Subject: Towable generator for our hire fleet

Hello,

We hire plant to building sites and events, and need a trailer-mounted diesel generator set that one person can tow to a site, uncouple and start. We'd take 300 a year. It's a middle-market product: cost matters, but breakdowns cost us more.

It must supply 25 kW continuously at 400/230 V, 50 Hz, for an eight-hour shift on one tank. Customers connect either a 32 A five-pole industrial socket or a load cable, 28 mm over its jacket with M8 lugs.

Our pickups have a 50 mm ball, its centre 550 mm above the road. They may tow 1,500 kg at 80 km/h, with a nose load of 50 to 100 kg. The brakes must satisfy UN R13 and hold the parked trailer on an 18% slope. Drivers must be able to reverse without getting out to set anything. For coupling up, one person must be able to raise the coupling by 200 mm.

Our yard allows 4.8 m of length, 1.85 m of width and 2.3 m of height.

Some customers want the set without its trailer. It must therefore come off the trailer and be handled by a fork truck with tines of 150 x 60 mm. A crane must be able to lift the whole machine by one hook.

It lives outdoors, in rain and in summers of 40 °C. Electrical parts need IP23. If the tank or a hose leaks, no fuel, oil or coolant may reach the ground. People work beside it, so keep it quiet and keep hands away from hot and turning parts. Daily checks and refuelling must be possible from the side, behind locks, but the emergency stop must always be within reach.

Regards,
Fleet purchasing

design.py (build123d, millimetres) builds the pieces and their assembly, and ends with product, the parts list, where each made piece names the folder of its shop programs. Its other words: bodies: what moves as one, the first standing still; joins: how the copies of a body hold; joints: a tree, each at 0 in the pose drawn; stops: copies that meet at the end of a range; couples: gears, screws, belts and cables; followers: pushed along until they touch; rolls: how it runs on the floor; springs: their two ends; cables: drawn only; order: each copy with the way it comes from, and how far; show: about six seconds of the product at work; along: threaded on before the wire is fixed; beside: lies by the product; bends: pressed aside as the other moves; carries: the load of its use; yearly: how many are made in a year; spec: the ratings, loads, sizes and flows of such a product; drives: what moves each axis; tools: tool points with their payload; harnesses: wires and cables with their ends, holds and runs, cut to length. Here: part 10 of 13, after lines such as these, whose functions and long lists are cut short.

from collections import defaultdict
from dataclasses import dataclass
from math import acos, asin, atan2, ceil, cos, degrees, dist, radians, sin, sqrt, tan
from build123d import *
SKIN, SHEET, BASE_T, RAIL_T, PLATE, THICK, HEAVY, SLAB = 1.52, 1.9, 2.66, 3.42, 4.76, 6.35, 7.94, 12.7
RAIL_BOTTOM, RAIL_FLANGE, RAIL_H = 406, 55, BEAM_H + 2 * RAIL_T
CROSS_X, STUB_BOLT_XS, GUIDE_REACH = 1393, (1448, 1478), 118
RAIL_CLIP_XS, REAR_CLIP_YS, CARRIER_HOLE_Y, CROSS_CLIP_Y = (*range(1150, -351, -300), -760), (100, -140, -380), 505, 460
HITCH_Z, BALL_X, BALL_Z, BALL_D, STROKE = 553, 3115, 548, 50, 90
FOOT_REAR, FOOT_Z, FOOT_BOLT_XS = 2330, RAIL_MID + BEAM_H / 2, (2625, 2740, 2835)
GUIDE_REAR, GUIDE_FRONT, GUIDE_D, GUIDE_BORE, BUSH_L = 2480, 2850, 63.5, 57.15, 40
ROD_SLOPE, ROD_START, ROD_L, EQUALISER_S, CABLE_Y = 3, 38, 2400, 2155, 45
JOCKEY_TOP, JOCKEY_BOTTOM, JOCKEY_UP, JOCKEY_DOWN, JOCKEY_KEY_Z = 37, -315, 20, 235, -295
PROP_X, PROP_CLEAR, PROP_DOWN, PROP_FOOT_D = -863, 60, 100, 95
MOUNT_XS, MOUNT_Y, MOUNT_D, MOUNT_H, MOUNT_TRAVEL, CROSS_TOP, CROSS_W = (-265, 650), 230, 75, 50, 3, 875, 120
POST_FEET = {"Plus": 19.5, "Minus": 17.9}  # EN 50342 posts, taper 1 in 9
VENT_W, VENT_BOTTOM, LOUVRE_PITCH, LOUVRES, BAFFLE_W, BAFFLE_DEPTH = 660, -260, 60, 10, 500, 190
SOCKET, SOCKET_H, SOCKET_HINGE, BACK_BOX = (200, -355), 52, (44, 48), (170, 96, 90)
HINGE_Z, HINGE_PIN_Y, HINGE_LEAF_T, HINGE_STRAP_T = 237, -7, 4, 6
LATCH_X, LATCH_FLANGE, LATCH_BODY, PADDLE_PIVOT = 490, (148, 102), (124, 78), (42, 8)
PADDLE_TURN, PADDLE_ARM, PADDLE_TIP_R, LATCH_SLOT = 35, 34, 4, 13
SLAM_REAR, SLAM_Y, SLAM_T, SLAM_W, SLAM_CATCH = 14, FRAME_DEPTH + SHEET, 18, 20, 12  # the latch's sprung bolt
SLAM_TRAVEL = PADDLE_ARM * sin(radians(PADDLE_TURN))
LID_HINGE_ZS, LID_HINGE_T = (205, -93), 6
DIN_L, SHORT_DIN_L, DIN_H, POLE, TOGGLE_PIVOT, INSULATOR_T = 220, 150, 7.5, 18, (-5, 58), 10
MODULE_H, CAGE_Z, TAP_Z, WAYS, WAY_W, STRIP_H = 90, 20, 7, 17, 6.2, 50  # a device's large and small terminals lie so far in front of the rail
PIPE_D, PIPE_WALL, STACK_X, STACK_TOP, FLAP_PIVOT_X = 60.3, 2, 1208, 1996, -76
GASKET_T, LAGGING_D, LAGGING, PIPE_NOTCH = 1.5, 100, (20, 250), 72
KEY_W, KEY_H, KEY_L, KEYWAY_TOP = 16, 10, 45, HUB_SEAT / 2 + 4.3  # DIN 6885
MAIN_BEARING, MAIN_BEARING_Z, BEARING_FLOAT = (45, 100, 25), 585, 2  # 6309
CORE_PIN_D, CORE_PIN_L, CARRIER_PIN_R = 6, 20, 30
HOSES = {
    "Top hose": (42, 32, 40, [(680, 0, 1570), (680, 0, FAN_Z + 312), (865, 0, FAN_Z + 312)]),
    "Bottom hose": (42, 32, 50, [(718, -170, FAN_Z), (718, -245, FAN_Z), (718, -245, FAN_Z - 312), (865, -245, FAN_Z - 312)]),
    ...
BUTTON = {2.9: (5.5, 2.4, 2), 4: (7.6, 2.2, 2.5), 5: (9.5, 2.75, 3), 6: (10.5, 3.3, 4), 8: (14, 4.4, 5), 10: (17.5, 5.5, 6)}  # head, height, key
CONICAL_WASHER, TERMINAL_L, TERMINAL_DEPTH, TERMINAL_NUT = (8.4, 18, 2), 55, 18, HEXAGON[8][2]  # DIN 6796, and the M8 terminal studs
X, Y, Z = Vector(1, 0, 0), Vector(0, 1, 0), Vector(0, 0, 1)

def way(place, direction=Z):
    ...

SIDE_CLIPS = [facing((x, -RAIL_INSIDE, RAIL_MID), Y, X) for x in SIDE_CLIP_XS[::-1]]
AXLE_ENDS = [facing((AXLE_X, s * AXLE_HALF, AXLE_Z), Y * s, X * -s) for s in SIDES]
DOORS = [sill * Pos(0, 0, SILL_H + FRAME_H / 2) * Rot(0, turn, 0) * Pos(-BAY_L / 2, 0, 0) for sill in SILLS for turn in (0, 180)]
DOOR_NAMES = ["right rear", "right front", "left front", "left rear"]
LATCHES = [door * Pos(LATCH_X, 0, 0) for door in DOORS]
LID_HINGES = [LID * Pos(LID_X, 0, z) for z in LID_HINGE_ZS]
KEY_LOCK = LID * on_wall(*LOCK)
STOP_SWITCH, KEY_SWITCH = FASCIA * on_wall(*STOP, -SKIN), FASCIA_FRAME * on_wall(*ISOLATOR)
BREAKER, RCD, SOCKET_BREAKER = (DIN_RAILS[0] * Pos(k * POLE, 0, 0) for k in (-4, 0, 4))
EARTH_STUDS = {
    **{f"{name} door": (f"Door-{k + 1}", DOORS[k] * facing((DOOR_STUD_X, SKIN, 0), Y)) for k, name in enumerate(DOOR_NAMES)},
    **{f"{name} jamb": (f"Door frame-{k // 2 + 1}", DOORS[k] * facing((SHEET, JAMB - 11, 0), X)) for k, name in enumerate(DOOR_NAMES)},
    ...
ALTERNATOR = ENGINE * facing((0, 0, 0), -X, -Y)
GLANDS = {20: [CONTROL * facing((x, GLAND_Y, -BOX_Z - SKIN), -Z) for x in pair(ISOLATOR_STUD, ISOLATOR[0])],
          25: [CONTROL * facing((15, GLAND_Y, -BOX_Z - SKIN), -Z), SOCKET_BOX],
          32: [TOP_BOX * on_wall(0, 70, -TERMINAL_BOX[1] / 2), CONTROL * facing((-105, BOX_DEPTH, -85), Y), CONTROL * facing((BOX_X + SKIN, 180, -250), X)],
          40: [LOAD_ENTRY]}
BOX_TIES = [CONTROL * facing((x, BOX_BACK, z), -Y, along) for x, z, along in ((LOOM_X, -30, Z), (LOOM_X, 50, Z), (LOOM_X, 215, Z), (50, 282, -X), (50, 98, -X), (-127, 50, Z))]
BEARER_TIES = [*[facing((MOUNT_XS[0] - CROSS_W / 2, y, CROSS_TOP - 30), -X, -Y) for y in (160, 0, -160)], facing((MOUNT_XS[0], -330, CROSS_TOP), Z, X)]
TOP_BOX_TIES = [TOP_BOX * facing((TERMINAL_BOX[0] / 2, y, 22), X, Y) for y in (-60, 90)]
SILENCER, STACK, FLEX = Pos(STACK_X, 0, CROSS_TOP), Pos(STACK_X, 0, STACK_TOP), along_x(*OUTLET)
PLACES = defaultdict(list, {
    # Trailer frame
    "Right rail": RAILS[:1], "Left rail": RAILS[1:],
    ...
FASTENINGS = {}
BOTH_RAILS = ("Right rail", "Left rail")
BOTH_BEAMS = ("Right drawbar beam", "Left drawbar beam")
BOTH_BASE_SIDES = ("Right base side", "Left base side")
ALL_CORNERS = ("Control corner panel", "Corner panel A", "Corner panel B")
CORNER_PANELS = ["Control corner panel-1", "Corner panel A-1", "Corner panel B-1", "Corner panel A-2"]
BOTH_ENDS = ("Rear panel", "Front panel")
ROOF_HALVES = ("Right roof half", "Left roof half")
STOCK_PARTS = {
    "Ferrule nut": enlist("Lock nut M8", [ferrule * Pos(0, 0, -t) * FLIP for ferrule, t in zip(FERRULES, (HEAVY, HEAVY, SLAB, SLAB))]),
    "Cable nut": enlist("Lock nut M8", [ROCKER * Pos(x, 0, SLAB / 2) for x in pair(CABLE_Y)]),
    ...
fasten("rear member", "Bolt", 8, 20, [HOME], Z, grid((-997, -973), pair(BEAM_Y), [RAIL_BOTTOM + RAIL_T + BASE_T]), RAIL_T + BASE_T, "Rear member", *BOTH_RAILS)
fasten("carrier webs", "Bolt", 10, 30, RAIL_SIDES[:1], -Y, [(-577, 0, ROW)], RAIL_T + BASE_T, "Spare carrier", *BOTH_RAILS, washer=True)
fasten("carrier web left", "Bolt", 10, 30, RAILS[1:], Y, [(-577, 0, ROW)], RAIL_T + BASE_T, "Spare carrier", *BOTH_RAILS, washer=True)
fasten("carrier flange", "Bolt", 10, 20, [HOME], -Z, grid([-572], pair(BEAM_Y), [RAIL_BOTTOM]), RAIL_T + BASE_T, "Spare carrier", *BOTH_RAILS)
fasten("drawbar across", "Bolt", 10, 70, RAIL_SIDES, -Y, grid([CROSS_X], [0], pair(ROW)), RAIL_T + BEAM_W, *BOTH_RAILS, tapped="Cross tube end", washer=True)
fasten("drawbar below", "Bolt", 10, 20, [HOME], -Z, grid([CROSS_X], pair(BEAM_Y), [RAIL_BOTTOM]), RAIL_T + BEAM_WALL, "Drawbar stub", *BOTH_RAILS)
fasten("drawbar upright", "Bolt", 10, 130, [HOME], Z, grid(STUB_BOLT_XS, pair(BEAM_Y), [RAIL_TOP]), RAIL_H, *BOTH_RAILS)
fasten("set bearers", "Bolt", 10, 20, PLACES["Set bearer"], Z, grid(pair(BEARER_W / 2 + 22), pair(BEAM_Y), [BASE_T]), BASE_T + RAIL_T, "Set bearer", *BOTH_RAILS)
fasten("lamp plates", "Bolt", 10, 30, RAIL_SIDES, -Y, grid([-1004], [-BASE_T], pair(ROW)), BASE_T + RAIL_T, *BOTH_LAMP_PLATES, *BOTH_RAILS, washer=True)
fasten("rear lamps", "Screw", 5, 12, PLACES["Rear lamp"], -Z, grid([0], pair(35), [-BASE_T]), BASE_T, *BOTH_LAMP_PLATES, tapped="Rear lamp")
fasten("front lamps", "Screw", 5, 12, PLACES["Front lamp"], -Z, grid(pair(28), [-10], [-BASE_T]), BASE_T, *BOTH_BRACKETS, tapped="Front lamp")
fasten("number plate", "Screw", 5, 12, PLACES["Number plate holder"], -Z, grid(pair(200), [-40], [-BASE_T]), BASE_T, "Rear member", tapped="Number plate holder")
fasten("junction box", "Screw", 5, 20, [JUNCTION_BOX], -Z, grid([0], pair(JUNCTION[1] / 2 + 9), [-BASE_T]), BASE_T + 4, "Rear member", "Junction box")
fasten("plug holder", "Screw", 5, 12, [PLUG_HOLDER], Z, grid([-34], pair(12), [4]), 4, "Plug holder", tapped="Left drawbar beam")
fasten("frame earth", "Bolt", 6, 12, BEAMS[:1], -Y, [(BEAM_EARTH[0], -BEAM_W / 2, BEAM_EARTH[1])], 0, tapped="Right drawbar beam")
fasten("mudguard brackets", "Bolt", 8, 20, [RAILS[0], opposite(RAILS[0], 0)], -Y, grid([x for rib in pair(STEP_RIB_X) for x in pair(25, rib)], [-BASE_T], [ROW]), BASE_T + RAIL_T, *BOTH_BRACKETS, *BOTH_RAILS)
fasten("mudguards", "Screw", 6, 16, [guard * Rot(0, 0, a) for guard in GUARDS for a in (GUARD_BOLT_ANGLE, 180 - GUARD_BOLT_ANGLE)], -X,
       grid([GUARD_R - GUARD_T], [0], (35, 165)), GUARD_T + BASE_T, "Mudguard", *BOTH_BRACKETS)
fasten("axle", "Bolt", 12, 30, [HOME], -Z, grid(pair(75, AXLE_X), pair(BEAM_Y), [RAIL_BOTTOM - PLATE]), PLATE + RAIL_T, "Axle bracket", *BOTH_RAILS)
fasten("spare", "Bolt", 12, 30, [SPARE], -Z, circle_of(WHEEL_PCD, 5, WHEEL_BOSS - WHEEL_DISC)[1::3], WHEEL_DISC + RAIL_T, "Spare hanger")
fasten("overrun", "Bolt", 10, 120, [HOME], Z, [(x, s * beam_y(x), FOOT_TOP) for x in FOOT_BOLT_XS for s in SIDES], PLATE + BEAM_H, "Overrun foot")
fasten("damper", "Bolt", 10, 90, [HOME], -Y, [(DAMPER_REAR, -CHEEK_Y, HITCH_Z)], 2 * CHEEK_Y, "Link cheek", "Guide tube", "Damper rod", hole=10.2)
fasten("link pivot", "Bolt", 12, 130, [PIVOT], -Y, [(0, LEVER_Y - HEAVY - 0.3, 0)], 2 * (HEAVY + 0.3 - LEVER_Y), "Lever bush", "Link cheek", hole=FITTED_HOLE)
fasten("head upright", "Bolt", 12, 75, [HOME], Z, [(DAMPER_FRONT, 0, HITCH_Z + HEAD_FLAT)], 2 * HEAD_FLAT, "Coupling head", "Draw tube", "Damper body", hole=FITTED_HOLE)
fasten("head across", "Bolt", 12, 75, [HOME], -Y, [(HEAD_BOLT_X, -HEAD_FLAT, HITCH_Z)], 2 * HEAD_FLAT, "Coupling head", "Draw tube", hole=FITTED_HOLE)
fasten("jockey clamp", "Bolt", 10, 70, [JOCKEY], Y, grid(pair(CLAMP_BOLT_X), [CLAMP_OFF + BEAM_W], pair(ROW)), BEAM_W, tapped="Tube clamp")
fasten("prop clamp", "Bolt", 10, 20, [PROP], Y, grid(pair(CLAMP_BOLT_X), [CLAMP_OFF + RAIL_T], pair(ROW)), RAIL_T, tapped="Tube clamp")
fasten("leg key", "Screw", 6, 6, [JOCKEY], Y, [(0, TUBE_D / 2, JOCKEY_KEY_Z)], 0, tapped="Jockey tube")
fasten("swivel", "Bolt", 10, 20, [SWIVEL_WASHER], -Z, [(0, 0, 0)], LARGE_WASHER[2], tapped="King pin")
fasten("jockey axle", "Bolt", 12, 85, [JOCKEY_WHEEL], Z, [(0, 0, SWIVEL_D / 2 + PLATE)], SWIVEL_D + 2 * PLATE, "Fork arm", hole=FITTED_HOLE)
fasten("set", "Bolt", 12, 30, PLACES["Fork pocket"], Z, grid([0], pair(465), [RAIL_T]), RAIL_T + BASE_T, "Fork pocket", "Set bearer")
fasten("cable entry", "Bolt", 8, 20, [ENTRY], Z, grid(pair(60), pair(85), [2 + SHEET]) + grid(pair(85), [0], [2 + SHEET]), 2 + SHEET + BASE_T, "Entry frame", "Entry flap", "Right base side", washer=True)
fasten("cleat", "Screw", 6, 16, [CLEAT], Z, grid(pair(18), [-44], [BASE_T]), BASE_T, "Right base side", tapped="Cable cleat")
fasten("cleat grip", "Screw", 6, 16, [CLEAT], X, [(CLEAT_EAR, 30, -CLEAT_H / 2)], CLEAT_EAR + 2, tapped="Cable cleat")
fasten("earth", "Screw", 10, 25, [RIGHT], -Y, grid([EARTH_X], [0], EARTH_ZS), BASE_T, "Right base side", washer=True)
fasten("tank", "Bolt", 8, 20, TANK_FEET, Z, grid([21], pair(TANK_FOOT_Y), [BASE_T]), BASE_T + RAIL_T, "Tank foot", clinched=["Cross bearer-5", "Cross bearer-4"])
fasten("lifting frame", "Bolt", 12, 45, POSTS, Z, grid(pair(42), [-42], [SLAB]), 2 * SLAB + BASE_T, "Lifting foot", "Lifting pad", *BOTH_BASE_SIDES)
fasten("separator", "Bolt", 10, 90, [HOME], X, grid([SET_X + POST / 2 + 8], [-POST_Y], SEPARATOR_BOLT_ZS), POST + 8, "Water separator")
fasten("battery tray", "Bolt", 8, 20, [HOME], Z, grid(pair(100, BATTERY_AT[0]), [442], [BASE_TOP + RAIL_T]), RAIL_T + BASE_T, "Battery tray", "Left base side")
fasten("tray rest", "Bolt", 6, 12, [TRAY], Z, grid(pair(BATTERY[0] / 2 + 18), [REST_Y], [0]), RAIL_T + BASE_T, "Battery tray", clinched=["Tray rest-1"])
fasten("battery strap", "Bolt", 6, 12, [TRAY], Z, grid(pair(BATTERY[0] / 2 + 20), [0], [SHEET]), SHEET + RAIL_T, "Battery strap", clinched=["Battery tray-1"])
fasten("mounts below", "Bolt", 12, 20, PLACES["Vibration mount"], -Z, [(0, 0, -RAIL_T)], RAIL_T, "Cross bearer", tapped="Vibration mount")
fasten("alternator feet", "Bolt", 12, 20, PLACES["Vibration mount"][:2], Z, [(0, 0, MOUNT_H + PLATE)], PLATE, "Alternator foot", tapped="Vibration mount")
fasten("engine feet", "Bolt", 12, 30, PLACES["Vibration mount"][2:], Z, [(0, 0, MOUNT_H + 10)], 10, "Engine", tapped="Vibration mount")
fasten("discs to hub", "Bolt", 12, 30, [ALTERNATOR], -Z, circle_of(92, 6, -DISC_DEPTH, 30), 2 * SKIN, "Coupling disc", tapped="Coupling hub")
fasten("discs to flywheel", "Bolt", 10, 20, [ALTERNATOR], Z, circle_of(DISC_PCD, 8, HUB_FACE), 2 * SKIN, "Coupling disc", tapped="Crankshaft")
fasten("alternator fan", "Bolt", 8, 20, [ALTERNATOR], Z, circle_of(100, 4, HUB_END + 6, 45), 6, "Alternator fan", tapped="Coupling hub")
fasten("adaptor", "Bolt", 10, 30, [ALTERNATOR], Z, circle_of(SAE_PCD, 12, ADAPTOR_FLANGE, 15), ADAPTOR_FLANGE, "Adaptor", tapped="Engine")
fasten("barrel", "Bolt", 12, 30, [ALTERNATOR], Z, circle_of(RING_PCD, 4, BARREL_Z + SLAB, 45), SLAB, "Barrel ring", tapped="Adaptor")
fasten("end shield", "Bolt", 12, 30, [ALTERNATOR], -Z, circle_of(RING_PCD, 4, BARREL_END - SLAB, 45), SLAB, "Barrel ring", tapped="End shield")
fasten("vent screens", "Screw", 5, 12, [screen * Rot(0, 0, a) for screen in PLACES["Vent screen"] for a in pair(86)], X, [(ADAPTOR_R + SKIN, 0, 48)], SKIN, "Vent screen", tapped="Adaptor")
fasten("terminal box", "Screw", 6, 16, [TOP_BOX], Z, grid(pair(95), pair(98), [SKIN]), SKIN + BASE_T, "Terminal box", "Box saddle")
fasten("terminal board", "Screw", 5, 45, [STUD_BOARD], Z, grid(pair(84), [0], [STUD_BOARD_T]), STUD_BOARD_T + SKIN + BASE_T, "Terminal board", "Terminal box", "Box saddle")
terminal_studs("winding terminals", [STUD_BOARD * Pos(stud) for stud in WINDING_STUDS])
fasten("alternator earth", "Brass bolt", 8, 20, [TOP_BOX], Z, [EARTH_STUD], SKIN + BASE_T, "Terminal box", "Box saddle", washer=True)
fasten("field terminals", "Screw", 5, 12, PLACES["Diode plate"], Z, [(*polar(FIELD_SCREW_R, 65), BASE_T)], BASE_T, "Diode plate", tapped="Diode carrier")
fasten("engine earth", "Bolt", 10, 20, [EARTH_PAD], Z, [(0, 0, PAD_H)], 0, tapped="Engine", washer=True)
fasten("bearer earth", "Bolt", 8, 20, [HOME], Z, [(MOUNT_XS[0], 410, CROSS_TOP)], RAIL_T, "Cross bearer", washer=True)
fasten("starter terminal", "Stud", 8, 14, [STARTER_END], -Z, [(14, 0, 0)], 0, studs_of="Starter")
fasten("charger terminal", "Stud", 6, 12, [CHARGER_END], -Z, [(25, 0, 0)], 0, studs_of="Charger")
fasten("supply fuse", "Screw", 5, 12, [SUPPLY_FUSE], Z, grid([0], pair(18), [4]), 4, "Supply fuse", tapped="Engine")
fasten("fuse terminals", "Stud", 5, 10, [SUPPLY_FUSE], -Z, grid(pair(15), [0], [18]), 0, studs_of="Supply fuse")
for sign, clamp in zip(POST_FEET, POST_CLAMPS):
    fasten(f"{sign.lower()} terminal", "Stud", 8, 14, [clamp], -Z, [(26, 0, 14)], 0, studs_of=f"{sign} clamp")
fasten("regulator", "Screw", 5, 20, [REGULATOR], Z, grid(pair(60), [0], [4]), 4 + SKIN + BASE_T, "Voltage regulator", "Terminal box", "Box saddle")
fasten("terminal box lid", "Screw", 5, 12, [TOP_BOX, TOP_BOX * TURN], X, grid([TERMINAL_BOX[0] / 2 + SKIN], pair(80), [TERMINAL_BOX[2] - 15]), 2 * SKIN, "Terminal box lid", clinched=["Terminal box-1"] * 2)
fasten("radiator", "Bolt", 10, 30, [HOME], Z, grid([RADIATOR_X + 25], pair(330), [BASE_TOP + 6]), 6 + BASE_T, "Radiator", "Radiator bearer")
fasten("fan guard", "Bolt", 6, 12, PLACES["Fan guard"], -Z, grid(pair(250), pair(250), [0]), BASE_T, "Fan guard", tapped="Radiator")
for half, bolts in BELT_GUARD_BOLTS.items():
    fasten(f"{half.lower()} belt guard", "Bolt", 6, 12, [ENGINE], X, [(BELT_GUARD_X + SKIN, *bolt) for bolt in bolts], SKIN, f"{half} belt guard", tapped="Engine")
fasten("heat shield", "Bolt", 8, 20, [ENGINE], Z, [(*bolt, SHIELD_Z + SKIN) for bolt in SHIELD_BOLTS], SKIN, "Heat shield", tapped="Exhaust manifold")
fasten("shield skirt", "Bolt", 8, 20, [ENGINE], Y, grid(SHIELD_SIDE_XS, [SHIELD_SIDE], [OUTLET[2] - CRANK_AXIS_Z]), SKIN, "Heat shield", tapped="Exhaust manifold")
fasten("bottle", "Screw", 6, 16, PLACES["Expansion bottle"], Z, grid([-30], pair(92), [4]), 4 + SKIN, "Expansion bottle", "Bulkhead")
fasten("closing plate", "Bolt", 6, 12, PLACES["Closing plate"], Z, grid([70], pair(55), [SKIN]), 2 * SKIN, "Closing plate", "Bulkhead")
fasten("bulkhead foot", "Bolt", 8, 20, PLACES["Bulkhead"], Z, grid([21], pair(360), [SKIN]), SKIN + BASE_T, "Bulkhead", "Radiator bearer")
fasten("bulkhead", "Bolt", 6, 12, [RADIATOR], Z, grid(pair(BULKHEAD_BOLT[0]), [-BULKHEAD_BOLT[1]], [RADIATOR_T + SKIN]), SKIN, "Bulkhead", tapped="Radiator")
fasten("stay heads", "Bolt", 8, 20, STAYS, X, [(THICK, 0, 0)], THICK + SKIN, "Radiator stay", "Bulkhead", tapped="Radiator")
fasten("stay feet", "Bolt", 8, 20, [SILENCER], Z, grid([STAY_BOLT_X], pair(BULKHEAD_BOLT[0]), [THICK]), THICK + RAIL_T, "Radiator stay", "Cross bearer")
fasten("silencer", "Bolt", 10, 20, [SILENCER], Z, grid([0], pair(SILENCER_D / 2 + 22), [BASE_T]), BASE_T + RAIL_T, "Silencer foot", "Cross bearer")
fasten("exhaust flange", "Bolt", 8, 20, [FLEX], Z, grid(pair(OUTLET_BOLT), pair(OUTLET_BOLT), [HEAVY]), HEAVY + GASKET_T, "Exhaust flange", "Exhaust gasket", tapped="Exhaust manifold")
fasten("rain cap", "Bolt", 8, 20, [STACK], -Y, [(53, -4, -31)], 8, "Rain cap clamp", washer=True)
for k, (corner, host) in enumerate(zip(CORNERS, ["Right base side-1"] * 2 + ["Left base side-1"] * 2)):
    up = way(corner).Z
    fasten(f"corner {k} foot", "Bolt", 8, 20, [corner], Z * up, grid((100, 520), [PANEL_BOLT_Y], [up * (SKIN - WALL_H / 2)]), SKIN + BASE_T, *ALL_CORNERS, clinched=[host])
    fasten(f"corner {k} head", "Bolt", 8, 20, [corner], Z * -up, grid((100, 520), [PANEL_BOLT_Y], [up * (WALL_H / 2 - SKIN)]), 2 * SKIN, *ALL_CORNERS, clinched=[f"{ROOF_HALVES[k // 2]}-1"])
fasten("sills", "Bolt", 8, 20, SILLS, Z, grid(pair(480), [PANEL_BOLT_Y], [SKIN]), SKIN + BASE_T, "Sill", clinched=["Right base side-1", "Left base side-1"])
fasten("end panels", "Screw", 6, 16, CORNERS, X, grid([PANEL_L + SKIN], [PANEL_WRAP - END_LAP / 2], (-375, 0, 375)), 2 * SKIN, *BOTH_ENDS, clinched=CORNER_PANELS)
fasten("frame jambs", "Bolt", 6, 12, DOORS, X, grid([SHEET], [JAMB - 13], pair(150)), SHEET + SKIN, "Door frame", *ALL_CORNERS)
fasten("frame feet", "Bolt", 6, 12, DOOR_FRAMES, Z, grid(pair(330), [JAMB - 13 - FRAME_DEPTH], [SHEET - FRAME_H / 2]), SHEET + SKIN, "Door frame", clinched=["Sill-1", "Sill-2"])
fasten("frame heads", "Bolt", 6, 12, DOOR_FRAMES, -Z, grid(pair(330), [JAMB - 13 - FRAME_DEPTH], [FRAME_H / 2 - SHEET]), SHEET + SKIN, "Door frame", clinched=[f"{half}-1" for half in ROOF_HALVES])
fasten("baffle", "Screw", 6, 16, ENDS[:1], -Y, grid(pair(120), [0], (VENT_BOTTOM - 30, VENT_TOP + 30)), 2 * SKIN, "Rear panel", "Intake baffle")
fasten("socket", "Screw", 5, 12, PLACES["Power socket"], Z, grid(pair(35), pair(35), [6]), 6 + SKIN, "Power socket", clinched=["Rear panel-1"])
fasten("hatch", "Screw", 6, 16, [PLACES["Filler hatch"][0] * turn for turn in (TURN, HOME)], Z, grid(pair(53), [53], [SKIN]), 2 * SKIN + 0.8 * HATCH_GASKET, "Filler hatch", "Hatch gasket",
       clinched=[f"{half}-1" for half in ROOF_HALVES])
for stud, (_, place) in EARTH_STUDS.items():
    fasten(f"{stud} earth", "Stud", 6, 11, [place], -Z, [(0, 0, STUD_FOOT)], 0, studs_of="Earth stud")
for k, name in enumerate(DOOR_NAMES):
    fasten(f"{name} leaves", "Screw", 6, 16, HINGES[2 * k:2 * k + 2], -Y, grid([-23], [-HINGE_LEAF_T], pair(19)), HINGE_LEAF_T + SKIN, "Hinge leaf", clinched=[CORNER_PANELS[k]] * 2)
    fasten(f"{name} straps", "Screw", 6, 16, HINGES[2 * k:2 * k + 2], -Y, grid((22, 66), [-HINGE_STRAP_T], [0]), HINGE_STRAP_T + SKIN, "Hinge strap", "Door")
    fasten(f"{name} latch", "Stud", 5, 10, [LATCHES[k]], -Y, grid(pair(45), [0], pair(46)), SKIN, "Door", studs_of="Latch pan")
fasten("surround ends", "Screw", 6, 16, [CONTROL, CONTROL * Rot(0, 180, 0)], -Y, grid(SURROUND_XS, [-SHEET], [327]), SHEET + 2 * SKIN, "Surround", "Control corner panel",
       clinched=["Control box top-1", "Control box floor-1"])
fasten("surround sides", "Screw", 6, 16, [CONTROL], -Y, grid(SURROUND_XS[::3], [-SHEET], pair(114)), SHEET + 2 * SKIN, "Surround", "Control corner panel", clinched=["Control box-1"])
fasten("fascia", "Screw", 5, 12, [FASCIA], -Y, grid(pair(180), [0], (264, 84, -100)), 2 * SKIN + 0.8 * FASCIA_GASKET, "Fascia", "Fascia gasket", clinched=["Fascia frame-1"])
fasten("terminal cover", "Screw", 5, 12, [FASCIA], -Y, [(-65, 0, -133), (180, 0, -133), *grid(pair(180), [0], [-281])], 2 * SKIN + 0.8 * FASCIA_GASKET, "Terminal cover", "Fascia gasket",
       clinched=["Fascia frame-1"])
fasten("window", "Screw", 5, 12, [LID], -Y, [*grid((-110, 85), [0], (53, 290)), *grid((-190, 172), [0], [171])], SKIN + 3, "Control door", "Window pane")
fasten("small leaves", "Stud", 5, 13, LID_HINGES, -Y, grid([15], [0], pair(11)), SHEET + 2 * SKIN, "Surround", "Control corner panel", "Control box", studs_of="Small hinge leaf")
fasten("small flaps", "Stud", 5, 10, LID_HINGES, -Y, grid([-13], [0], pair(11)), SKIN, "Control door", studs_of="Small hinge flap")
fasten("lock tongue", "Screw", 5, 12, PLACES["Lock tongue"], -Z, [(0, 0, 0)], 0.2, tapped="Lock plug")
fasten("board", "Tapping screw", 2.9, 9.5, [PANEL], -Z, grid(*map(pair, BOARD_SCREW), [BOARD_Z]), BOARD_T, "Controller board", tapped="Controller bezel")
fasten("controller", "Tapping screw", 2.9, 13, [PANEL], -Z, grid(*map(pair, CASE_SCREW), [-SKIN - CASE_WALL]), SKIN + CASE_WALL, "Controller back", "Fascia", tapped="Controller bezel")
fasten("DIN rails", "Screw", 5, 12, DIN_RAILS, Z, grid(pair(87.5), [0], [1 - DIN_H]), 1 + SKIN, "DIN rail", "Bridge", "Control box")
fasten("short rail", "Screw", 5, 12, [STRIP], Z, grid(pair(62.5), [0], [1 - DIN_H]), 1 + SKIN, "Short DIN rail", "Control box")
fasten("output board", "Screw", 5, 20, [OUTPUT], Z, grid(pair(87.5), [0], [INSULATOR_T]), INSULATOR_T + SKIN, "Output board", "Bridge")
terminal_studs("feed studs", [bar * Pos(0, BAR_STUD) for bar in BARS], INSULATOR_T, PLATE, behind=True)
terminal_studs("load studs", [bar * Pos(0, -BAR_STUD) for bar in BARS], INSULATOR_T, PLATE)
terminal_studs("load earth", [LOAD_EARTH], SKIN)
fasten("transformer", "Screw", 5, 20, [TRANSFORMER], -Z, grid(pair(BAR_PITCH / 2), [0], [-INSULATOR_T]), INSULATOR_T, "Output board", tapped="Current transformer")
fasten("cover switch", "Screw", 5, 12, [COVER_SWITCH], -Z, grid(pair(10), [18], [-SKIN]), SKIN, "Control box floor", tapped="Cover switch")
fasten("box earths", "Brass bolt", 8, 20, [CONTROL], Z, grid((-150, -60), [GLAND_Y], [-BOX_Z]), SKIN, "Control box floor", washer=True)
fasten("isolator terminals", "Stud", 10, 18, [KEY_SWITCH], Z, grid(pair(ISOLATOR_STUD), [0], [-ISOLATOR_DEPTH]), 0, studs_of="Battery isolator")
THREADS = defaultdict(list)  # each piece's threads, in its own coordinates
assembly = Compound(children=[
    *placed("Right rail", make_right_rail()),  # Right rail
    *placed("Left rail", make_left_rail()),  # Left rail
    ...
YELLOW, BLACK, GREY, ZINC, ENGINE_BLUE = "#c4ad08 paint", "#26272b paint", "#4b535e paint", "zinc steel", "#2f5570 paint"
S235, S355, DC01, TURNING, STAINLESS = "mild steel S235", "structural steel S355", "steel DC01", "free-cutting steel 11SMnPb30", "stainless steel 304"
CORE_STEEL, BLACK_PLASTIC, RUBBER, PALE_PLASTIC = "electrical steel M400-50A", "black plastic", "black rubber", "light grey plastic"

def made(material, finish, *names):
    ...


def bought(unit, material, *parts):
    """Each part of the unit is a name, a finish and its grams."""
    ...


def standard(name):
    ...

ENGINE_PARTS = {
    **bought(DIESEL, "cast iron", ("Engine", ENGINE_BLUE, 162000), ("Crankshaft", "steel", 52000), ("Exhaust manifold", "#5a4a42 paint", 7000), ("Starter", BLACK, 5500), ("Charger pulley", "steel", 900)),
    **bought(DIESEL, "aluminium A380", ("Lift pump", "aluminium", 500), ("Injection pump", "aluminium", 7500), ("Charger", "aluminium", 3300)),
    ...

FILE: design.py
PIECES = {
    **{name: standard(name) for name in PLACES if standard(name)},
    "Drain nut": {"bought": "ISO4035 M24x1.5"}, **bought("castellated flange nut M24 x 1.5", "steel C45", ("Hub nut", ZINC, 65)),
    **bought("wheel bolt M12 x 1.5, 60 degree cone, class 10.9", "bolt steel 23MnB4", ("Wheel bolt", ZINC, 45)),
    **bought("star-wheel brake adjuster screw M12, self-locking thread", "bolt steel 23MnB4", ("Adjuster screw", ZINC, 35)),
    **{f"Bearing 6309 {ring} ring": {"bought": "BEARING 6309"} for ring in ("inner", "outer")},
    **bought("taper roller bearing 30207, 35 x 72 x 18.25", "bearing steel 100Cr6", ("Bearing 30207 inner ring", "steel", 215), ("Bearing 30207 outer ring", "steel", 110)),
    **bought("taper roller bearing 30206, 30 x 62 x 17.25", "bearing steel 100Cr6", ("Bearing 30206 inner ring", "steel", 150), ("Bearing 30206 outer ring", "steel", 80)),
    "Brake rod": {"bought": f"ROD M10x{ROD_L}", "finish": "blackened steel"},
    **bought("collar screw plug DIN 908 M16 x 1.5 with captive copper sealing ring", STAINLESS, ("Drain plug", "blackened steel", 26)),
    **{name: {"bought": size, "material": "brass C360", "finish": "brass"} for name, size in (("Terminal stud", f"ROD M8x{TERMINAL_L}"), ("Terminal nut", "ISO4032 M8"))},
    **bought("conical spring washer DIN 6796 8", "spring steel", ("Conical washer", ZINC, 3)),
    **bought("self-clinching nut M8", S235, ("Clinch nut M8", ZINC, 4)),
    # Trailer
    **made(S235, GREY, "Right rail", "Left rail", "Rear member", "Spare carrier", "Spare hanger", "Set bearer", "Drawbar stub", *BOTH_BEAMS, "Crush tube", "Long crush tube", "Cross tube", "Nose plate",
           "Cross tube end", "Chain eye", "Right lamp plate", "Left lamp plate"),
    **made(S235, ZINC, "Mudguard bracket A", "Mudguard bracket B", "Step gusset", "Axle tube", "Axle bracket", "Cable bracket", "Rod guide", "Cam lever", "Shoe web", "Shoe table",
           "Overrun foot", "Overrun hood", "Guide tube", "Link cheek", "Lever guard", "Spring lug", "Push collar", "Link hub", "Stop sleeve", "Spring seat", "Clevis",
           "Clamp screw", "Clamp handle", "Jockey tube", "Tube cap", "Crank hub", "Jockey crank", "Jockey leg", "Jockey nut", "Swivel boss", "Fork arm", "Prop tube", "Prop foot"),
    **made(S355, ZINC, "Draw tube", "Brake link", "Handbrake lever", "Lever arm", "Lever pin", "Equaliser", "Spring post", "King pin"),
    **made(S355, BLACK, "Torsion bar", "Swing arm", "Stub axle", "Backplate", "Anchor pin", "Adjuster block", "Cam boss", "Plate hub", "Plate stop"),
    **made("wear steel 450 HB", ZINC, "Shoe tip"), **made("stainless spring steel 301", "stainless steel", "Plate spring"),
    **bought("wrapped plain bush ISO 3547, 50 x 55 x 40, bronze lined with PTFE", "phosphor bronze", ("Plate bush", "bronze", 135)),
    "Circlip": {"bought": "circlip DIN 471 45 x 1.75", "material": "spring steel", "finish": "blackened steel", "grams": 8, "flexible": True},
    **made("steel C45", ZINC, "Brake cam", "Jockey spindle", "Lever bush", "Pivot sleeve", "Axle sleeve"),
    **made("cast iron", BLACK, "Brake drum"), **made("ductile iron", ZINC, "Tube clamp"),
    **made("aluminium 6063-T6", "aluminium", "Mudguard"), **made("acetal (POM)", BLACK_PLASTIC, "Guide bush", "Crank knob", "Clamp grip"),
    **made("rubber NR", RUBBER, "Rubber cord"), **made("rubber EPDM", RUBBER, "Gaiter", "Handbrake grip", "Eye gasket", "Hatch gasket", "Fascia gasket"),
    **made("spring steel", ZINC, "Shoe spring", "Handbrake spring", "Link spring", "Rod spring"),
    **bought("large washer ISO 7093 10", S235, ("Large washer", ZINC, 12)), **bought("spring pin ISO 8752 4 x 10", "stainless spring steel 301", ("Bush pin", "stainless steel", 0.6)),
    **bought("bonded brake lining 200 x 48 x 4", "bakelite", ("Brake lining", "#6b5f55 plastic", 65)),

    **bought("wheel 185 R14 C on steel rim 5.5J x 14, 5 x 139.7", S235, ("Rim", "#d5dae2 paint", 7000), ("Tyre valve", RUBBER, 15)),
    **bought("wheel 185 R14 C on steel rim 5.5J x 14, 5 x 139.7", "rubber NR", ("Tyre", "#38383a rubber", 9500)),
    **bought("jockey wheel 200 x 50, solid tyre on steel rim", S235, ("Jockey rim", ZINC, 550)),
    **bought("jockey wheel 200 x 50, solid tyre on steel rim", "rubber NR", ("Jockey tyre", "#38383a rubber", 850)),
    **bought("grease cap 62", DC01, ("Hub cap", ZINC, 50)), **bought("grease nipple M6", TURNING, ("Grease nipple", ZINC, 3)),
    **bought("ball coupling 50 mm, 1500 kg, with sprung handle", "cast steel", ("Coupling head", ZINC, 1700), ("Coupling handle", ZINC, 450)),
    **bought("ball coupling 50 mm, 1500 kg, with sprung handle", "rubber EPDM", ("Coupling sleeve", RUBBER, 70)),
    **bought(f"gas overrun damper, stroke {STROKE}", S235, ("Damper body", BLACK, 650), ("Damper rod", "chrome", 220)), **bought(f"ribbed plug for tube {GUIDE_D}", "LDPE", ("Tube plug", BLACK_PLASTIC, 12)),
    **bought("chain 6 mm, 7 links", S235, ("Short chain", ZINC, 130)), **bought("breakaway cable hook 4 x 60", "spring steel", ("Breakaway hook", ZINC, 16)),
    **bought("safety chain 6 mm, 18 links, with dee shackle for 1500 kg", S235, ("Safety chain", ZINC, 380)), **bought("wheel chock, sheet steel", DC01, ("Wheel chock", ZINC, 1500)),
    **bought("rear lamp 12 V 5 W, tail, stop and turn", "PC", ("Rear lamp", "#a3151c plastic", 180)),
    **bought("LED front position lamp 12 V 1 W with white reflector", "PC", ("Front lamp", "white plastic", 45)),
    **bought("number plate holder 520 x 110 with LED plate lamp and rear fog lamp, 12 V 4 W", "ASA", ("Number plate holder", BLACK_PLASTIC, 400)),
    **bought("trailer plug ISO 1724, seven poles, 12 V", "PA6", ("Lighting plug", BLACK_PLASTIC, 70)), **bought("parking socket for a trailer plug", "PP", ("Plug holder", BLACK_PLASTIC, 35)),
    **bought("potted lighting junction box 12 V 10 A, Deutsch 8 in, two Superseal 4, one Superseal 3 and two Superseal 2 out", "PA6", ("Junction box", BLACK_PLASTIC, 160)),
    **bought("push-in twin cable clip 9 and 6", "PA6", ("Lead clip", BLACK_PLASTIC, 2)), **bought("push-in twin cable clip 7 and 6", "PA6", ("Lamp lead clip", BLACK_PLASTIC, 2)),
    **bought("cable tie 8 x 400", "PA6", ("Beam tie", PALE_PLASTIC, 5)), **bought("open grommet 16", "rubber EPDM", ("Frame grommet", RUBBER, 2)),
    **bought("brake cable ferrule M8", TURNING, ("Cable ferrule", ZINC, 20)), **bought("brake cable swivel nipple 8, M6", TURNING, ("Cable nipple", ZINC, 14)),
    **bought("brake cable swage stud M8", TURNING, ("Cable stud", ZINC, 18)), **bought("shaft seal DIN 3760 A 45 x 72 x 8", "rubber NBR", ("Hub seal", RUBBER, 25)),
    **bought("spring pin ISO 8752 4 x 36", "spring steel", ("Hub pin", "blackened steel", 2)), **bought("spring pin ISO 8752 4 x 20", "stainless spring steel 301", ("Crank pin", "stainless steel", 1)),
    **bought("clevis pin ISO 2341 B 12 x 24, hardened", "steel C45", ("Clevis pin", ZINC, 30)), **bought("spring pin ISO 8752 2 x 18", "stainless spring steel 301", ("Clevis cotter", "stainless steel", 0.3)),
    **bought("thrust ball bearing 51101", "bearing steel 100Cr6", ("Thrust bearing shaft ring", "steel", 14), ("Thrust bearing housing ring", "steel", 8)),
    **bought("self-adhesive amber reflector 42 x 50", "acrylic", ("Side marker", "#f5a11c plastic", 7)), **bought("self-adhesive red triangle reflector 155", "acrylic", ("Rear reflector", "#a3151c plastic", 60)),
    # Base and power unit
    **made(S235, BLACK, "Right base side", "Left base side", "Base end", "Base floor", "Fork pocket", "Cross bearer", "Radiator bearer", "Base gusset", "Lifting pad", "Bearer knee", "Entry frame",
           "Tank shell", "Tank end", "Tank baffle", "Tank lid", "Tank foot", "Filler neck", "Stand pipe", "Drain boss", "Tray rest", "Battery tray", "Battery strap",
           "Fan guard", "Lower belt guard", "Upper belt guard", "Bulkhead", "Radiator stay", "Closing plate"),
    **made(S355, BLACK, "Lifting foot", "Lifting post", "Lifting beam", "Lifting eye"),
    **made("rubber NBR", "#46464c rubber", "Entry flap"), **made(TURNING, ZINC, "Drain port"),
    **bought("edge trim, rubber channel for 6.5", "rubber NBR", ("Entry trim", RUBBER, 12)), **bought("cable cleat 26 to 29, with brass inserts M6", "PA6", ("Cable cleat", BLACK_PLASTIC, 110)),
    **made(STAINLESS, "#3a3d40 paint", "Silencer foot", "Condensate boss", "Silencer shell", "Silencer top", "Silencer baffle", "Tail pipe", "Stack sleeve", "Sleeve lid",
           "Exhaust flange", "Bellows collar", "Exhaust pipe"),
    **made(STAINLESS, "stainless steel", "Exhaust bellows", "Heat shield"), **made("silicone", RUBBER, "Stack collar"),
    **ENGINE_PARTS,
    **bought("ribbed belt 12 wide, 1030 long", "rubber EPDM", ("Fan belt", RUBBER, 100)),
    **bought("radiator 560 x 560, 30 kW, with shroud and cap", "aluminium 3003-H14", ("Radiator", BLACK, 14000)),
    **bought(f"captive rubber vibration mount 75 x 50, M12, stops at {MOUNT_TRAVEL} mm", S235, ("Vibration mount", ZINC, 750)),
    **bought("starter battery 12 V 74 Ah, 278 x 175 x 190", "PP", ("Battery", BLACK_PLASTIC, 17500)),
    **{f"{pole} clamp": {"bought": f"battery post clamp, {pole.lower()}, stud M8", "material": "brass CW617N", "finish": "tin", "grams": 85} for pole in POST_FEET},
    **bought("oil pressure sender 10 bar, M12 x 1.5, Superseal 2", TURNING, ("Oil sender", ZINC, 110)), **bought("coolant temperature sender 120 C, M14 x 1.5, Superseal 2", "brass C360", ("Heat sender", "brass", 45)),
    **bought("magnetic speed pickup M16 x 1.5, Superseal 2", STAINLESS, ("Speed pickup", "stainless steel", 70)),
    **bought("intake heater plug 12 V 150 W, self-limiting, M20 x 1.5", TURNING, ("Intake heater", ZINC, 100)), **bought("strip fuse holder with fuse 32 V 20 A", "PA6", ("Supply fuse", BLACK_PLASTIC, 35)),
    **bought("push-in cable tie saddle for sheet to 4", "PA6", ("Heavy tie saddle", BLACK_PLASTIC, 1)), **bought("push-in cable tie saddle for sheet to 2", "PA6", ("Tie saddle", BLACK_PLASTIC, 1)),
    **bought("vented fuel cap M60 x 2", "PA6", ("Filler cap", BLACK_PLASTIC, 70)), **bought("fuel gauge with level sender, M60 x 2", "zinc", ("Fuel gauge", "aluminium", 220)),
    **bought("diesel water separator 60 L/h, with element and bowl", "aluminium A380", ("Water separator", "aluminium", 680)),
    **bought("exhaust rain cap 60", S235, ("Rain cap clamp", "#3a3d40 paint", 230), ("Rain flap", "#3a3d40 paint", 190)),
    **bought("exhaust gasket 100 x 100 x 2, reinforced graphite", "graphite", ("Exhaust gasket", "dark grey plastic", 18)),
    **bought("wrap-round exhaust jacket of silica felt, 650 C", "felt", ("Exhaust lagging", "light grey felt", 630)),
    "Lagging clip": {"bought": f"worm-drive hose clip {LAGGING_D}", "material": STAINLESS, "finish": "stainless steel", "grams": 30, "flexible": True},
    **bought("coolant expansion bottle 1 L", "PP", ("Expansion bottle", "white plastic", 160)),
    **{name: {"bought": f"{name.lower()} {bore:g} x {d}", "material": "rubber EPDM" if d > 20 or "Coolant" in name else "rubber NBR", "finish": RUBBER, "grams": 8 * d} for name, (d, bore, *_) in HOSES.items()},
    **{f"Hose clip {d}": {"bought": f"worm-drive hose clip {d}", "material": STAINLESS, "finish": "stainless steel", "grams": d // 3 + 2} for d in (42, 18, 16)},
    # Alternator
    **made("aluminium A356", ENGINE_BLUE, "Adaptor", "End shield"), **made("aluminium A356", "aluminium", "Alternator fan"),
    **made(S235, ENGINE_BLUE, "Barrel", "Barrel ring", "Alternator foot", "Box saddle", "Terminal box", "Terminal box lid"), **made(DC01, ZINC, "Vent screen"),
    **made("steel C45", "blackened steel", "Rotor shaft", "Coupling hub"), **made("spring steel", "blackened steel", "Coupling disc"),
    **made(CORE_STEEL, "steel", "Stator core", "Rotor core", "Exciter rotor core", "Exciter stator core"),
    **made("copper winding", "copper", "Stator winding", "Field coil", "Exciter rotor winding", "Exciter coil"),
    **made("copper ETP", "copper", "Cage plate", "Cage bar"),
    **made("G10 laminate", "#8fa86a plastic", "Diode carrier", "Terminal board"), **made("GPO-3 laminate", "#a3342b plastic", "Output board"),
    **bought(f"parallel key DIN 6885 A {KEY_W} x {KEY_H} x {KEY_L}", "steel C45", ("Shaft key", "steel", 52)),
    **bought(f"spring pin ISO 8752 {CORE_PIN_D} x {CORE_PIN_L}", "spring steel", ("Core pin", "blackened steel", 3)),
    **bought("stud diode 25 A 800 V, M6, cathode on the stud", "copper", ("Forward diode", "nickel", 17)),
    **bought("stud diode 25 A 800 V, M6, anode on the stud", "copper", ("Reverse diode", "nickel", 17)),
    **bought("sleeve grommet 50", "rubber EPDM", ("Lead bush", RUBBER, 12)),
    **bought("potted voltage regulator 230 V 4 A", "PA6", ("Voltage regulator", BLACK_PLASTIC, 350)),
    # Canopy and controls
    **made(DC01, YELLOW, *ALL_CORNERS, "Rear panel", "Front panel", "Louvre", "Louvre screen", "Sill", "Door frame", "Centre post", "Door", *ROOF_HALVES, "Roof rib", "Filler hatch",
           "Surround", "Control box", "Control box top", "Control box floor", "Spreader box", "Fascia frame", "Fascia", "Terminal cover", "Stop pocket", "Blanking plate", "Bridge", "Control door",
           "Socket box"), **made(S235, YELLOW, "Grommet cup"),
    **made("cast steel", YELLOW, "Roof corner"), **made(DC01, BLACK, "Intake baffle"), **made(DC01, ZINC, "Lock tongue"),
    **made("foam", "#2c2c2e rubber", "Panel lining", "Baffle lining", "Door lining", "Sill lining", "Roof lining", "Door seal"),
    **made("acrylic", "clear", "Window pane"), **made("PA12", "#3b434e plastic", "Controller bezel", "Controller back"), **made("silicone", "#d9dadf plastic", "Keypad"),
    **made("FR4", "green plastic", "Controller board"), **made("copper ETP", "tin", "Output bar", "Diode plate"),
    **bought("strap hinge 120 x 64", "zinc", ("Hinge leaf", BLACK, 85), ("Hinge strap", BLACK, 105)),
    **bought("stud hinge 40 x 42", "zinc", ("Small hinge leaf", BLACK, 38), ("Small hinge flap", BLACK, 34)),
    **bought("paddle latch 148 x 102, sprung, with lock", "PA6-GF30", ("Latch pan", BLACK_PLASTIC, 170), ("Latch paddle", "#34373b plastic", 40)),
    **bought("paddle latch 148 x 102, sprung, with lock", "zinc", ("Latch bolt", ZINC, 150), ("Latch barrel", "chrome", 35)),
    **bought("quarter-turn lock M16", "zinc", ("Lock body", "chrome", 22), ("Lock plug", "chrome", 12)),
    **bought("snap-in door pull 40 x 88", "PA6", ("Door pull", BLACK_PLASTIC, 14)), **bought("blind grommet 40", "rubber EPDM", ("Grommet", RUBBER, 9)),
    **bought("graphic display 132 x 64, 3.3 V 0.2 W", "glass", ("Display", "#8d9994 plastic", 35)),
    **bought("snap-in signal lamp 10 mm, 12 V 0.2 W", "PC", ("Signal lamp", "#6e1d16 plastic", 5)),
    **bought("emergency stop switch 22 mm, latching, 12 V 6 A", "PA6", ("Stop switch", "#e0b400 plastic", 40), ("Stop button", "#e0262b plastic", 20)),
    **bought("battery isolator switch 22 mm, 12 V 250 A", "PA6", ("Battery isolator", BLACK_PLASTIC, 150), ("Isolator ring", BLACK_PLASTIC, 4), ("Isolator key", BLACK_PLASTIC, 15)),
    **bought("circuit breaker, four poles, 400 V 63 A 6 kA", "PA6", ("Main breaker", PALE_PLASTIC, 480), ("Breaker toggle", BLACK_PLASTIC, 14)),
    **bought("residual current device, four poles, 400 V 63 A 30 mA", "PA6", ("Residual current device", PALE_PLASTIC, 400)),
    **bought("circuit breaker, four poles, 400 V 32 A 6 kA", "PA6", ("Socket breaker", PALE_PLASTIC, 460)),
    **bought("rail fuse holder, three poles and neutral, with fuses 10 x 38, 400 V 1 A", "PA6", ("Sensing fuses", PALE_PLASTIC, 250)),
    **bought("three-phase current transformer 60/1 A, windows at 35", "PA6", ("Current transformer", "dark grey plastic", 260)),
    **bought("rail fuse holder with fuse 10 x 38, 5 A", "PA6", ("Control fuse", PALE_PLASTIC, 65)), **bought("rail module of three relays, coils 12 V 1.7 W, contacts 40 A", "PA6", ("Relay block", "#3f6fb0 plastic", 220)),
    **bought(f"strip of {WAYS} rail terminals 4 mm2, 32 A, the first four bridged", "PA6", ("Terminal strip", "grey plastic", 160)),
    **bought(f"DIN rail 35 x 7.5 x {DIN_L}", DC01, ("DIN rail", ZINC, 75)), **bought(f"DIN rail 35 x 7.5 x {SHORT_DIN_L}", DC01, ("Short DIN rail", ZINC, 50)),
    **bought("CEE panel socket 400 V 32 A, five poles", "PA6", ("Power socket", "#c0281e plastic", 195), ("Socket lid", "#c0281e plastic", 25)),
    **bought("flanged earthing weld stud M6 x 11", "cold-heading steel C10C", ("Earth stud", "copper", 5)),
    **bought("plunger interlock switch 24 V 5 A, closed when pressed", "PA6", ("Cover switch", BLACK_PLASTIC, 20)),
    **{f"Cable gland M{d}": {"bought": f"cable gland M{d} x 1.5", "material": "PA6", "finish": BLACK_PLASTIC, "grams": d - 8} for d in GLANDS},
    **{f"Panel nut M{d}": {"bought": f"panel nut M{d} x 1.5", "material": "brass C360", "finish": "nickel", "grams": d // 2} for d in (16, 22, *GLANDS)},
}
for name, threads in THREADS.items():
    PIECES[name]["threads"] = threads


def every(*pieces):
    return [copy for piece in pieces for copy in STOCK_PARTS.get(piece) or [f"{piece}-{k + 1}" for k in range(len(PLACES[piece]))]]


def one(piece, n):
    return every(piece)[n - 1]


def share(k, count, *pieces):
    """The copies that belong to the k-th of `count` like units."""
    return [copy for piece in pieces for each in [len(every(piece)) // count] for copy in every(piece)[k * each:(k + 1) * each]]


def hardware(*keys):
    return [copy for key in keys for f in [FASTENINGS[key]] for copy in f.washers + f.screws + f.nuts]


def stud_copy(stud):
    return f"Earth stud-{list(EARTH_STUDS).index(stud) + 1}"


WHEEL_SIDES = list(enumerate(("right", "left")))
BODIES = {
    "frame": [],
    "rotor": every("Crankshaft", "Coupling disc", "Coupling hub", "Shaft key", "Rotor shaft", "Alternator fan", "Rotor core",
                   "Cage plate", "Cage bar", "Field coil", "Diode carrier", "Diode plate", "Forward diode", "Reverse diode",
                   "Exciter rotor core", "Exciter rotor winding", "Bearing 6309 inner ring") + share(2, 3, "Core pin")
             + hardware("discs to hub", "discs to flywheel", "alternator fan", "field terminals"),
    "fan": ["Cooling fan-1"], "charger": ["Charger pulley-1"], "rain flap": ["Rain flap-1"],
    **{f"{name} door": share(k, 4, "Door", "Door lining", "Hinge strap", "Latch pan", "Latch barrel") + [stud_copy(f"{name} door")]
       + hardware(f"{name} straps", f"{name} latch", f"{name} door earth") for k, name in enumerate(DOOR_NAMES)},
    **{f"{name} {part}": share(k, 4, f"Latch {part}") for k, name in enumerate(DOOR_NAMES) for part in ("paddle", "bolt")},
    "control door": every("Control door", "Window pane", "Door pull", "Small hinge flap", "Lock body", "Panel nut M16") + [stud_copy("control door")] + hardware("window", "small flaps", "control door earth"),
    "lock": every("Lock plug", "Lock tongue") + hardware("lock tongue"),
    "stop button": ["Stop button-1"], "isolator": ["Isolator key-1"], "breaker": ["Breaker toggle-1"], "socket lid": ["Socket lid-1"],
    **{f"{side} backplate": share(k, 2, "Backplate", "Plate hub", "Plate bush", "Anchor pin", "Adjuster block", "Adjuster screw", "Cam boss", "Shoe nut", "Shoe spring") for k, side in WHEEL_SIDES},
    **{f"{side} arm": share(k, 2, "Torsion bar", "Swing arm", "Stub axle", "Plate stop", "Plate spring", "Circlip", "Hub nut", "Hub pin",
                            "Bearing 30206 inner ring", "Bearing 30207 inner ring") + share(k + 2, 4, "Cable ferrule", "Ferrule nut") for k, side in WHEEL_SIDES},
    **{f"{side} wheel": share(k, 2, "Brake drum", "Hub seal", "Hub cap", "Rim", "Tyre", "Tyre valve", "Wheel bolt", "Bearing 30206 outer ring", "Bearing 30207 outer ring") for k, side in WHEEL_SIDES},
    **{f"{side} cam": share(k, 2, "Brake cam", "Cam lever", "Cam washer", "Cam nut", "Cable nipple", "Nipple nut") for k, side in WHEEL_SIDES},
    **{f"shoe {k + 1}": share(k, 4, "Shoe web", "Shoe tip", "Shoe table", "Brake lining") for k in range(4)},
    "overrun": every("Draw tube", "Push collar", "Damper body", "Coupling head", "Coupling sleeve") + hardware("head upright", "head across"),
    "coupling": ["Coupling handle-1"],
    "handbrake": every("Handbrake lever", "Handbrake grip", "Lever arm", "Lever pin", "Spring post"),
    "brake link": every("Brake link", "Link hub"),
    "brake rod": every("Clevis", "Brake rod", "Rod nut", "Rod washer", "Rod spring") + ["Spring seat-2"], "equaliser": every("Equaliser", "Cable stud", "Cable nut") + ["Spring seat-1"],
    "clevis pin": every("Clevis pin", "Clevis cotter"),
    **{name: share(k, 2, "Clamp screw", "Clamp handle", "Clamp grip") + [f"Crank pin-{k + 2}"] for k, name in enumerate(("jockey clamp", "prop clamp"))},
    "jockey tube": ["Jockey tube-1", "Tube cap-1", "Thrust bearing housing ring-1"] + hardware("leg key"),
    "jockey crank": every("Jockey spindle", "Thrust bearing shaft ring", "Crank hub", "Jockey crank", "Crank knob") + ["Crank pin-1", "Crank pin-4"],
    "jockey leg": every("Jockey leg", "Jockey nut", "King pin", "Swivel washer") + hardware("swivel"),
    "jockey fork": every("Swivel boss", "Fork arm", "Axle sleeve") + hardware("jockey axle"),
    "jockey wheel": every("Jockey rim", "Jockey tyre"),
    "prop": ["Prop tube-1", "Prop foot-1", "Tube cap-2"],
}


def joined(how, *pairs):
    """Each pair names copies, or pieces: then the copies of the first are shared out among those of the second."""
    joins = []
    for first, second in pairs:
        firsts, seconds = ([name] if name[-1].isdigit() and "-" in name else every(name) for name in (first, second))
        count = max(len(firsts), len(seconds))
        joins += [[firsts[k * len(firsts) // count], seconds[k * len(seconds) // count], how] for k in range(count)]
    return joins


HOSE_SEATS = {"Top hose": ("Engine-1", "Radiator-1"), "Bottom hose": ("Engine-1", "Radiator-1"), "Oil drain hose": ("Engine-1", "Drain port-1"),
              "Coolant drain hose": ("Engine-1", "Drain port-2"), "Overflow hose": ("Radiator-1", "Expansion bottle-1"),
              "Suction hose": ("Stand pipe-1", "Water separator-1"), "Feed hose": ("Water separator-1", "Lift pump-1"), "Return hose": ("Stand pipe-2", "Injection pump-1")}
HOSE_CLIPS = every("Hose clip 42", "Hose clip 18", "Hose clip 16")
STEP_BRACKETS = ["Mudguard bracket B-2", "Mudguard bracket A-1", "Mudguard bracket A-2", "Mudguard bracket B-1"]
JOINS = [
    # MAG seams; lapped thin sheet is plug-welded, the exhaust is TIG-welded, the earth studs are stud-welded
    *joined("weld", ("Cross tube end", "Cross tube"), ("Rod guide", "Cross tube"),
            *[(beam, piece) for n, beam in enumerate(BOTH_BEAMS, 1) for piece in (f"Drawbar stub-{n}", f"Chain eye-{n}", "Nose plate")],
            *zip(every("Crush tube"), ["Right drawbar beam"] * 4 + ["Drawbar stub-1"] * 2 + ["Drawbar stub-2"] * 2),
            *zip(every("Long crush tube"), [beam for beam in BOTH_BEAMS for _ in FOOT_BOLT_XS] + [stub for stub in every("Drawbar stub") for _ in STUB_BOLT_XS]),
            *zip(every("Step gusset"), STEP_BRACKETS), ("Grommet cup", "Terminal cover"), ("Socket box", "Rear panel"),
            ("Spare hanger", "Spare carrier"), ("Axle bracket", "Axle tube"), ("Cable bracket", "Axle tube"), ("Torsion bar", "Swing arm"), ("Stub axle", "Swing arm"),
            ("Plate hub", "Backplate"), ("Anchor pin", "Backplate"), ("Adjuster block", "Backplate"), ("Cam boss", "Backplate"), ("Plate stop", "Swing arm"), ("Shoe table", "Shoe web"), ("Shoe tip", "Shoe web"),
            ("Overrun hood", "Overrun foot"), ("Guide tube", "Overrun hood"), ("Link cheek", "Guide tube"), ("Link cheek", "Overrun foot"), ("Lever guard", "Overrun foot"),
            ("Spring lug", "Overrun foot"), *zip(every("Spring post"), ("Handbrake lever", "Lever arm")),
            ("Push collar", "Draw tube"), ("Link hub", "Brake link"), ("Lever pin", "Handbrake lever"), ("Lever pin", "Lever arm"), ("Stop sleeve", "Guide tube"), ("Clamp handle", "Clamp screw"),
            ("Tube cap-1", "Jockey tube"), ("Tube cap-2", "Prop tube"), ("Prop foot", "Prop tube"), ("Jockey crank", "Crank hub"), ("Jockey nut", "Jockey leg"), ("King pin", "Jockey leg"), ("Fork arm", "Swivel boss"),
            *[(piece, side) for side in BOTH_BASE_SIDES for piece in ("Base end", "Base floor", "Fork pocket", "Cross bearer", "Radiator bearer")], ("Base end", "Base floor"),
            *[(copy, side) for k, side in enumerate(BOTH_BASE_SIDES) for copy in share(k, 2, "Base gusset", "Bearer knee")], ("Base gusset", "Lifting pad"), ("Base gusset", "Base floor"),
            *zip(every("Lifting pad"), BOTH_BASE_SIDES), ("Fork pocket", "Base floor"),
            *zip(every("Drain boss"), every("Tank end", "Base end")), ("Tank baffle", "Tank lid"),
            ("Tank end", "Tank shell"), ("Tank baffle", "Tank shell"), ("Tank lid", "Tank shell"), ("Tank end", "Tank lid"),
            ("Tank foot", "Tank shell"), ("Filler neck", "Tank lid"), ("Stand pipe", "Tank lid"), ("Tray rest", "Tank lid"),
            ("Lifting foot", "Lifting post"), ("Post sleeve", "Lifting post"), ("Lifting post", "Lifting beam"), ("Lifting eye", "Lifting beam"),
            ("Silencer shell", "Silencer foot"), ("Condensate boss", "Silencer foot"), ("Silencer baffle", "Tail pipe"), ("Silencer top", "Silencer shell"), ("Tail pipe", "Silencer top"), ("Exhaust pipe", "Silencer shell"),
            ("Stack sleeve", "Sleeve lid"), ("Sleeve lid", "Tail pipe"),
            ("Bellows collar", "Exhaust pipe"), ("Exhaust bellows", "Bellows collar"), ("Exhaust flange", "Exhaust bellows"), ("Barrel ring", "Barrel"), ("Alternator foot", "Barrel"), ("Box saddle", "Barrel"),
            *[("Cage bar", plate) for plate in every("Cage plate")],
            *[(louvre, BOTH_ENDS[k // LOUVRES]) for k, louvre in enumerate(every("Louvre"))], *zip(every("Louvre screen"), BOTH_ENDS),
            ("Centre post", "Door frame"), ROOF_HALVES, *zip(every("Roof corner"), [ROOF_HALVES[k] for k in (1, 1, 0, 0)]), *[("Roof rib", half) for half in ROOF_HALVES],
            *[(piece, "Control box") for piece in ("Control box top", "Control box floor", "Fascia frame", "Bridge")],
            ("Spreader box", "Control box floor"), ("Fascia frame", "Control box floor"), ("Fascia frame", "Control box top"),
            ("Stop pocket", "Fascia"), ("Blanking plate", "Fascia"),
            *[(stud_copy(stud), host) for stud, (host, _) in EARTH_STUDS.items()]),
    # Hub and cores are shrunk on; the clinch nuts are swaged into their sheets, and the lagging is wrapped round its pipe
    *joined("press", ("Guide bush", "Guide tube"), ("Bush pin", "Guide tube"), ("Bush pin", "Guide bush"), ("Plate bush", "Plate hub"),
            ("Tube plug", "Guide tube"), ("Bearing 30206 outer ring", "Brake drum"), ("Bearing 30207 outer ring", "Brake drum"), ("Hub cap", "Brake drum"),
            ("Hub seal", "Brake drum"), ("Hub pin", "Stub axle"), ("Clevis cotter", "Clevis pin"), ("Lighting plug", "Plug holder"), ("Exhaust lagging", "Exhaust pipe"),
            ("Clamp grip", "Clamp handle"), ("Crank knob", "Jockey crank"), ("Crank pin-1", "Jockey spindle"), ("Handbrake grip", "Handbrake lever"),
            *zip(every("Crank pin"), every("Crank hub", "Clamp handle", "Jockey crank")),
            *[(piece, "Rotor shaft") for piece in ("Coupling hub", "Rotor core", "Diode carrier", "Exciter rotor core", "Bearing 6309 inner ring")],
            ("Stator core", "Barrel"), ("Exciter stator core", "End shield"), ("Bearing 6309 outer ring", "End shield"),
            *[(pin, piece) for k, pieces in enumerate((("Barrel", "Stator core"), ("End shield", "Exciter stator core"), ("Rotor shaft",))) for pin in share(k, 3, "Core pin") for piece in pieces],
            *[(hose, seat) for hose, ends in HOSE_SEATS.items() for seat in ends], *[(nut, host) for f in FASTENINGS.values() for nut, host in zip(f.nuts, f.clinched)]),

    # Varnish on the windings, heat-cured resin under the linings, contact glue on foam and rubber; the reflectors are self-adhesive
    *joined("glue", ("Stator winding", "Stator core"), ("Field coil", "Rotor core"), ("Exciter rotor winding", "Exciter rotor core"), ("Exciter coil", "Exciter stator core"),
            ("Brake lining", "Shoe table"), *[(copy, side) for k, side in enumerate(BOTH_BASE_SIDES) for copy in share(k, 2, "Side marker")], ("Rear reflector", "Base end-1"),
            ("Entry trim", "Right base side"), ("Sill lining", "Sill"), *zip(every("Panel lining"), CORNER_PANELS[1:]), ("Baffle lining", "Intake baffle"), ("Door lining", "Door"),
            ("Door seal", "Door frame"), ("Fascia gasket", "Fascia frame"), *[(piece, half) for piece in ("Roof lining", "Stack collar", "Eye gasket") for half in ROOF_HALVES]),
    *joined("solder", ("Display", "Controller board")),
    *joined("snap", ("Circlip", "Stub axle"), ("Signal lamp", "Fascia"), ("Door pull", "Control door"), ("Grommet-1", "Terminal cover"), ("Lamp lead clip", "Rear member"),
            ("Lead bush", "Box saddle"), *zip(every("Heavy tie saddle"), ["Cross bearer-1"] * len(BEARER_TIES) + ["Right base side"]),
            *zip(every("Tie saddle"), ["Control box"] * len(BOX_TIES) + ["Terminal box"] * len(TOP_BOX_TIES)),
            *zip(every("Lead clip"), ["Left drawbar beam"] * 6 + ["Cross tube"] + ["Left rail"] * len(RAIL_CLIP_XS) + ["Right rail"] * len(SIDE_CLIPS)),
            *zip(every("Frame grommet"), (*BOTH_RAILS, *["Spare carrier"] * 3, *BOTH_RAILS)),
            *[(piece, "DIN rail-1") for piece in ("Main breaker", "Residual current device", "Socket breaker")], *[(piece, "DIN rail-2") for piece in ("Sensing fuses", "Control fuse", "Relay block")],
            ("Terminal strip", "Short DIN rail")),
    *joined("clamp", *[(clip, list(HOSES)[k // 2]) for k, clip in enumerate(HOSE_CLIPS)], ("Lagging clip", "Exhaust lagging"),
            ("Plus clamp", "Battery"), ("Minus clamp", "Battery")),
    *joined("tie", ("Beam tie", "Left drawbar beam")),
    *joined("linked", *zip(every("Safety chain", "Short chain"), every("Chain eye"))),
]


def joint(name, kind, on, frame, limits=None, axis=Z, **more):
    """The body of the same name moves along or about an axis of the frame."""
    return {"name": name, "type": kind, "on": on, "moves": name, "at": list(frame.position), "axis": list(way(frame, axis)), **({"range": limits} if limits else {}), **more}


FLAP_TURN, JOCKEY_LIFT = 75, JOCKEY_TOP - 50 - JOCKEY_KEY_Z - BUTTON[6][0] / 2
PROP_LIFT = RAIL_BOTTOM - PROP_CLEAR - PLATE
JOCKEY_RAISED = {"jockey clamp": 360, "jockey tube": JOCKEY_LIFT}
JOINTS = [
    joint("rotor", "hinge", "frame", ALTERNATOR * Pos(0, 0, MAIN_BEARING_Z)),
    joint("fan", "hinge", "frame", PLACES["Cooling fan"][0], axis=-Z),
    joint("charger", "hinge", "frame", PLACES["Charger pulley"][0], axis=-Z),
    joint("rain flap", "hinge", "frame", STACK * Pos(FLAP_PIVOT_X, 0, 0), [0, FLAP_TURN], -Y, holds_by="load"),
    *[joint(f"{name} door", "hinge", "frame", door * Pos(0, HINGE_PIN_Y, 0), [0, 180], -Z, after={f"{name} paddle": PADDLE_TURN}, holds_by="hand") for name, door in zip(DOOR_NAMES, DOORS)],
    *[joint(f"{name} paddle", "hinge", f"{name} door", LATCHES[k] * Pos(*PADDLE_PIVOT), [0, PADDLE_TURN], holds_by=share(k, 4, "Latch pan", "Latch paddle")) for k, name in enumerate(DOOR_NAMES)],
    *[joint(f"{name} bolt", "slide", f"{name} door", latch * Pos(PADDLE_PIVOT[0], SLAM_Y + SLAM_T / 2), [0, SLAM_TRAVEL], -X) for name, latch in zip(DOOR_NAMES, LATCHES)],
    joint("control door", "hinge", "frame", LID_HINGES[0] * Pos(0, -LID_HINGE_T, 0), [0, 180], after={"lock": 90}, holds_by="hand"),
    joint("lock", "hinge", "control door", KEY_LOCK, [0, 90], holds_by=["Lock body-1", "Lock plug-1"]),
    joint("stop button", "slide", "frame", STOP_SWITCH, [0, 5], -Z, holds_by=["Stop switch-1", "Stop button-1"]),
    joint("isolator", "hinge", "frame", KEY_SWITCH, [0, 90], -Z, holds_by=["Battery isolator-1", "Isolator key-1"]),
    joint("breaker", "hinge", "frame", BREAKER * Pos(0, *TOGGLE_PIVOT), [0, 60], X, holds_by=["Main breaker-1", "Breaker toggle-1"]),
    joint("socket lid", "hinge", "frame", PLACES["Socket lid"][0] * Pos(0, *SOCKET_HINGE), [0, 110], -X, holds_by=["Power socket-1", "Socket lid-1"]),
    *[joint(f"{side} arm", "hinge", "frame", Pos(AXLE_ENDS[k].position), [0, 15], Y, holds_by=["Rubber cord-1", f"Torsion bar-{k + 1}"]) for k, side in WHEEL_SIDES],
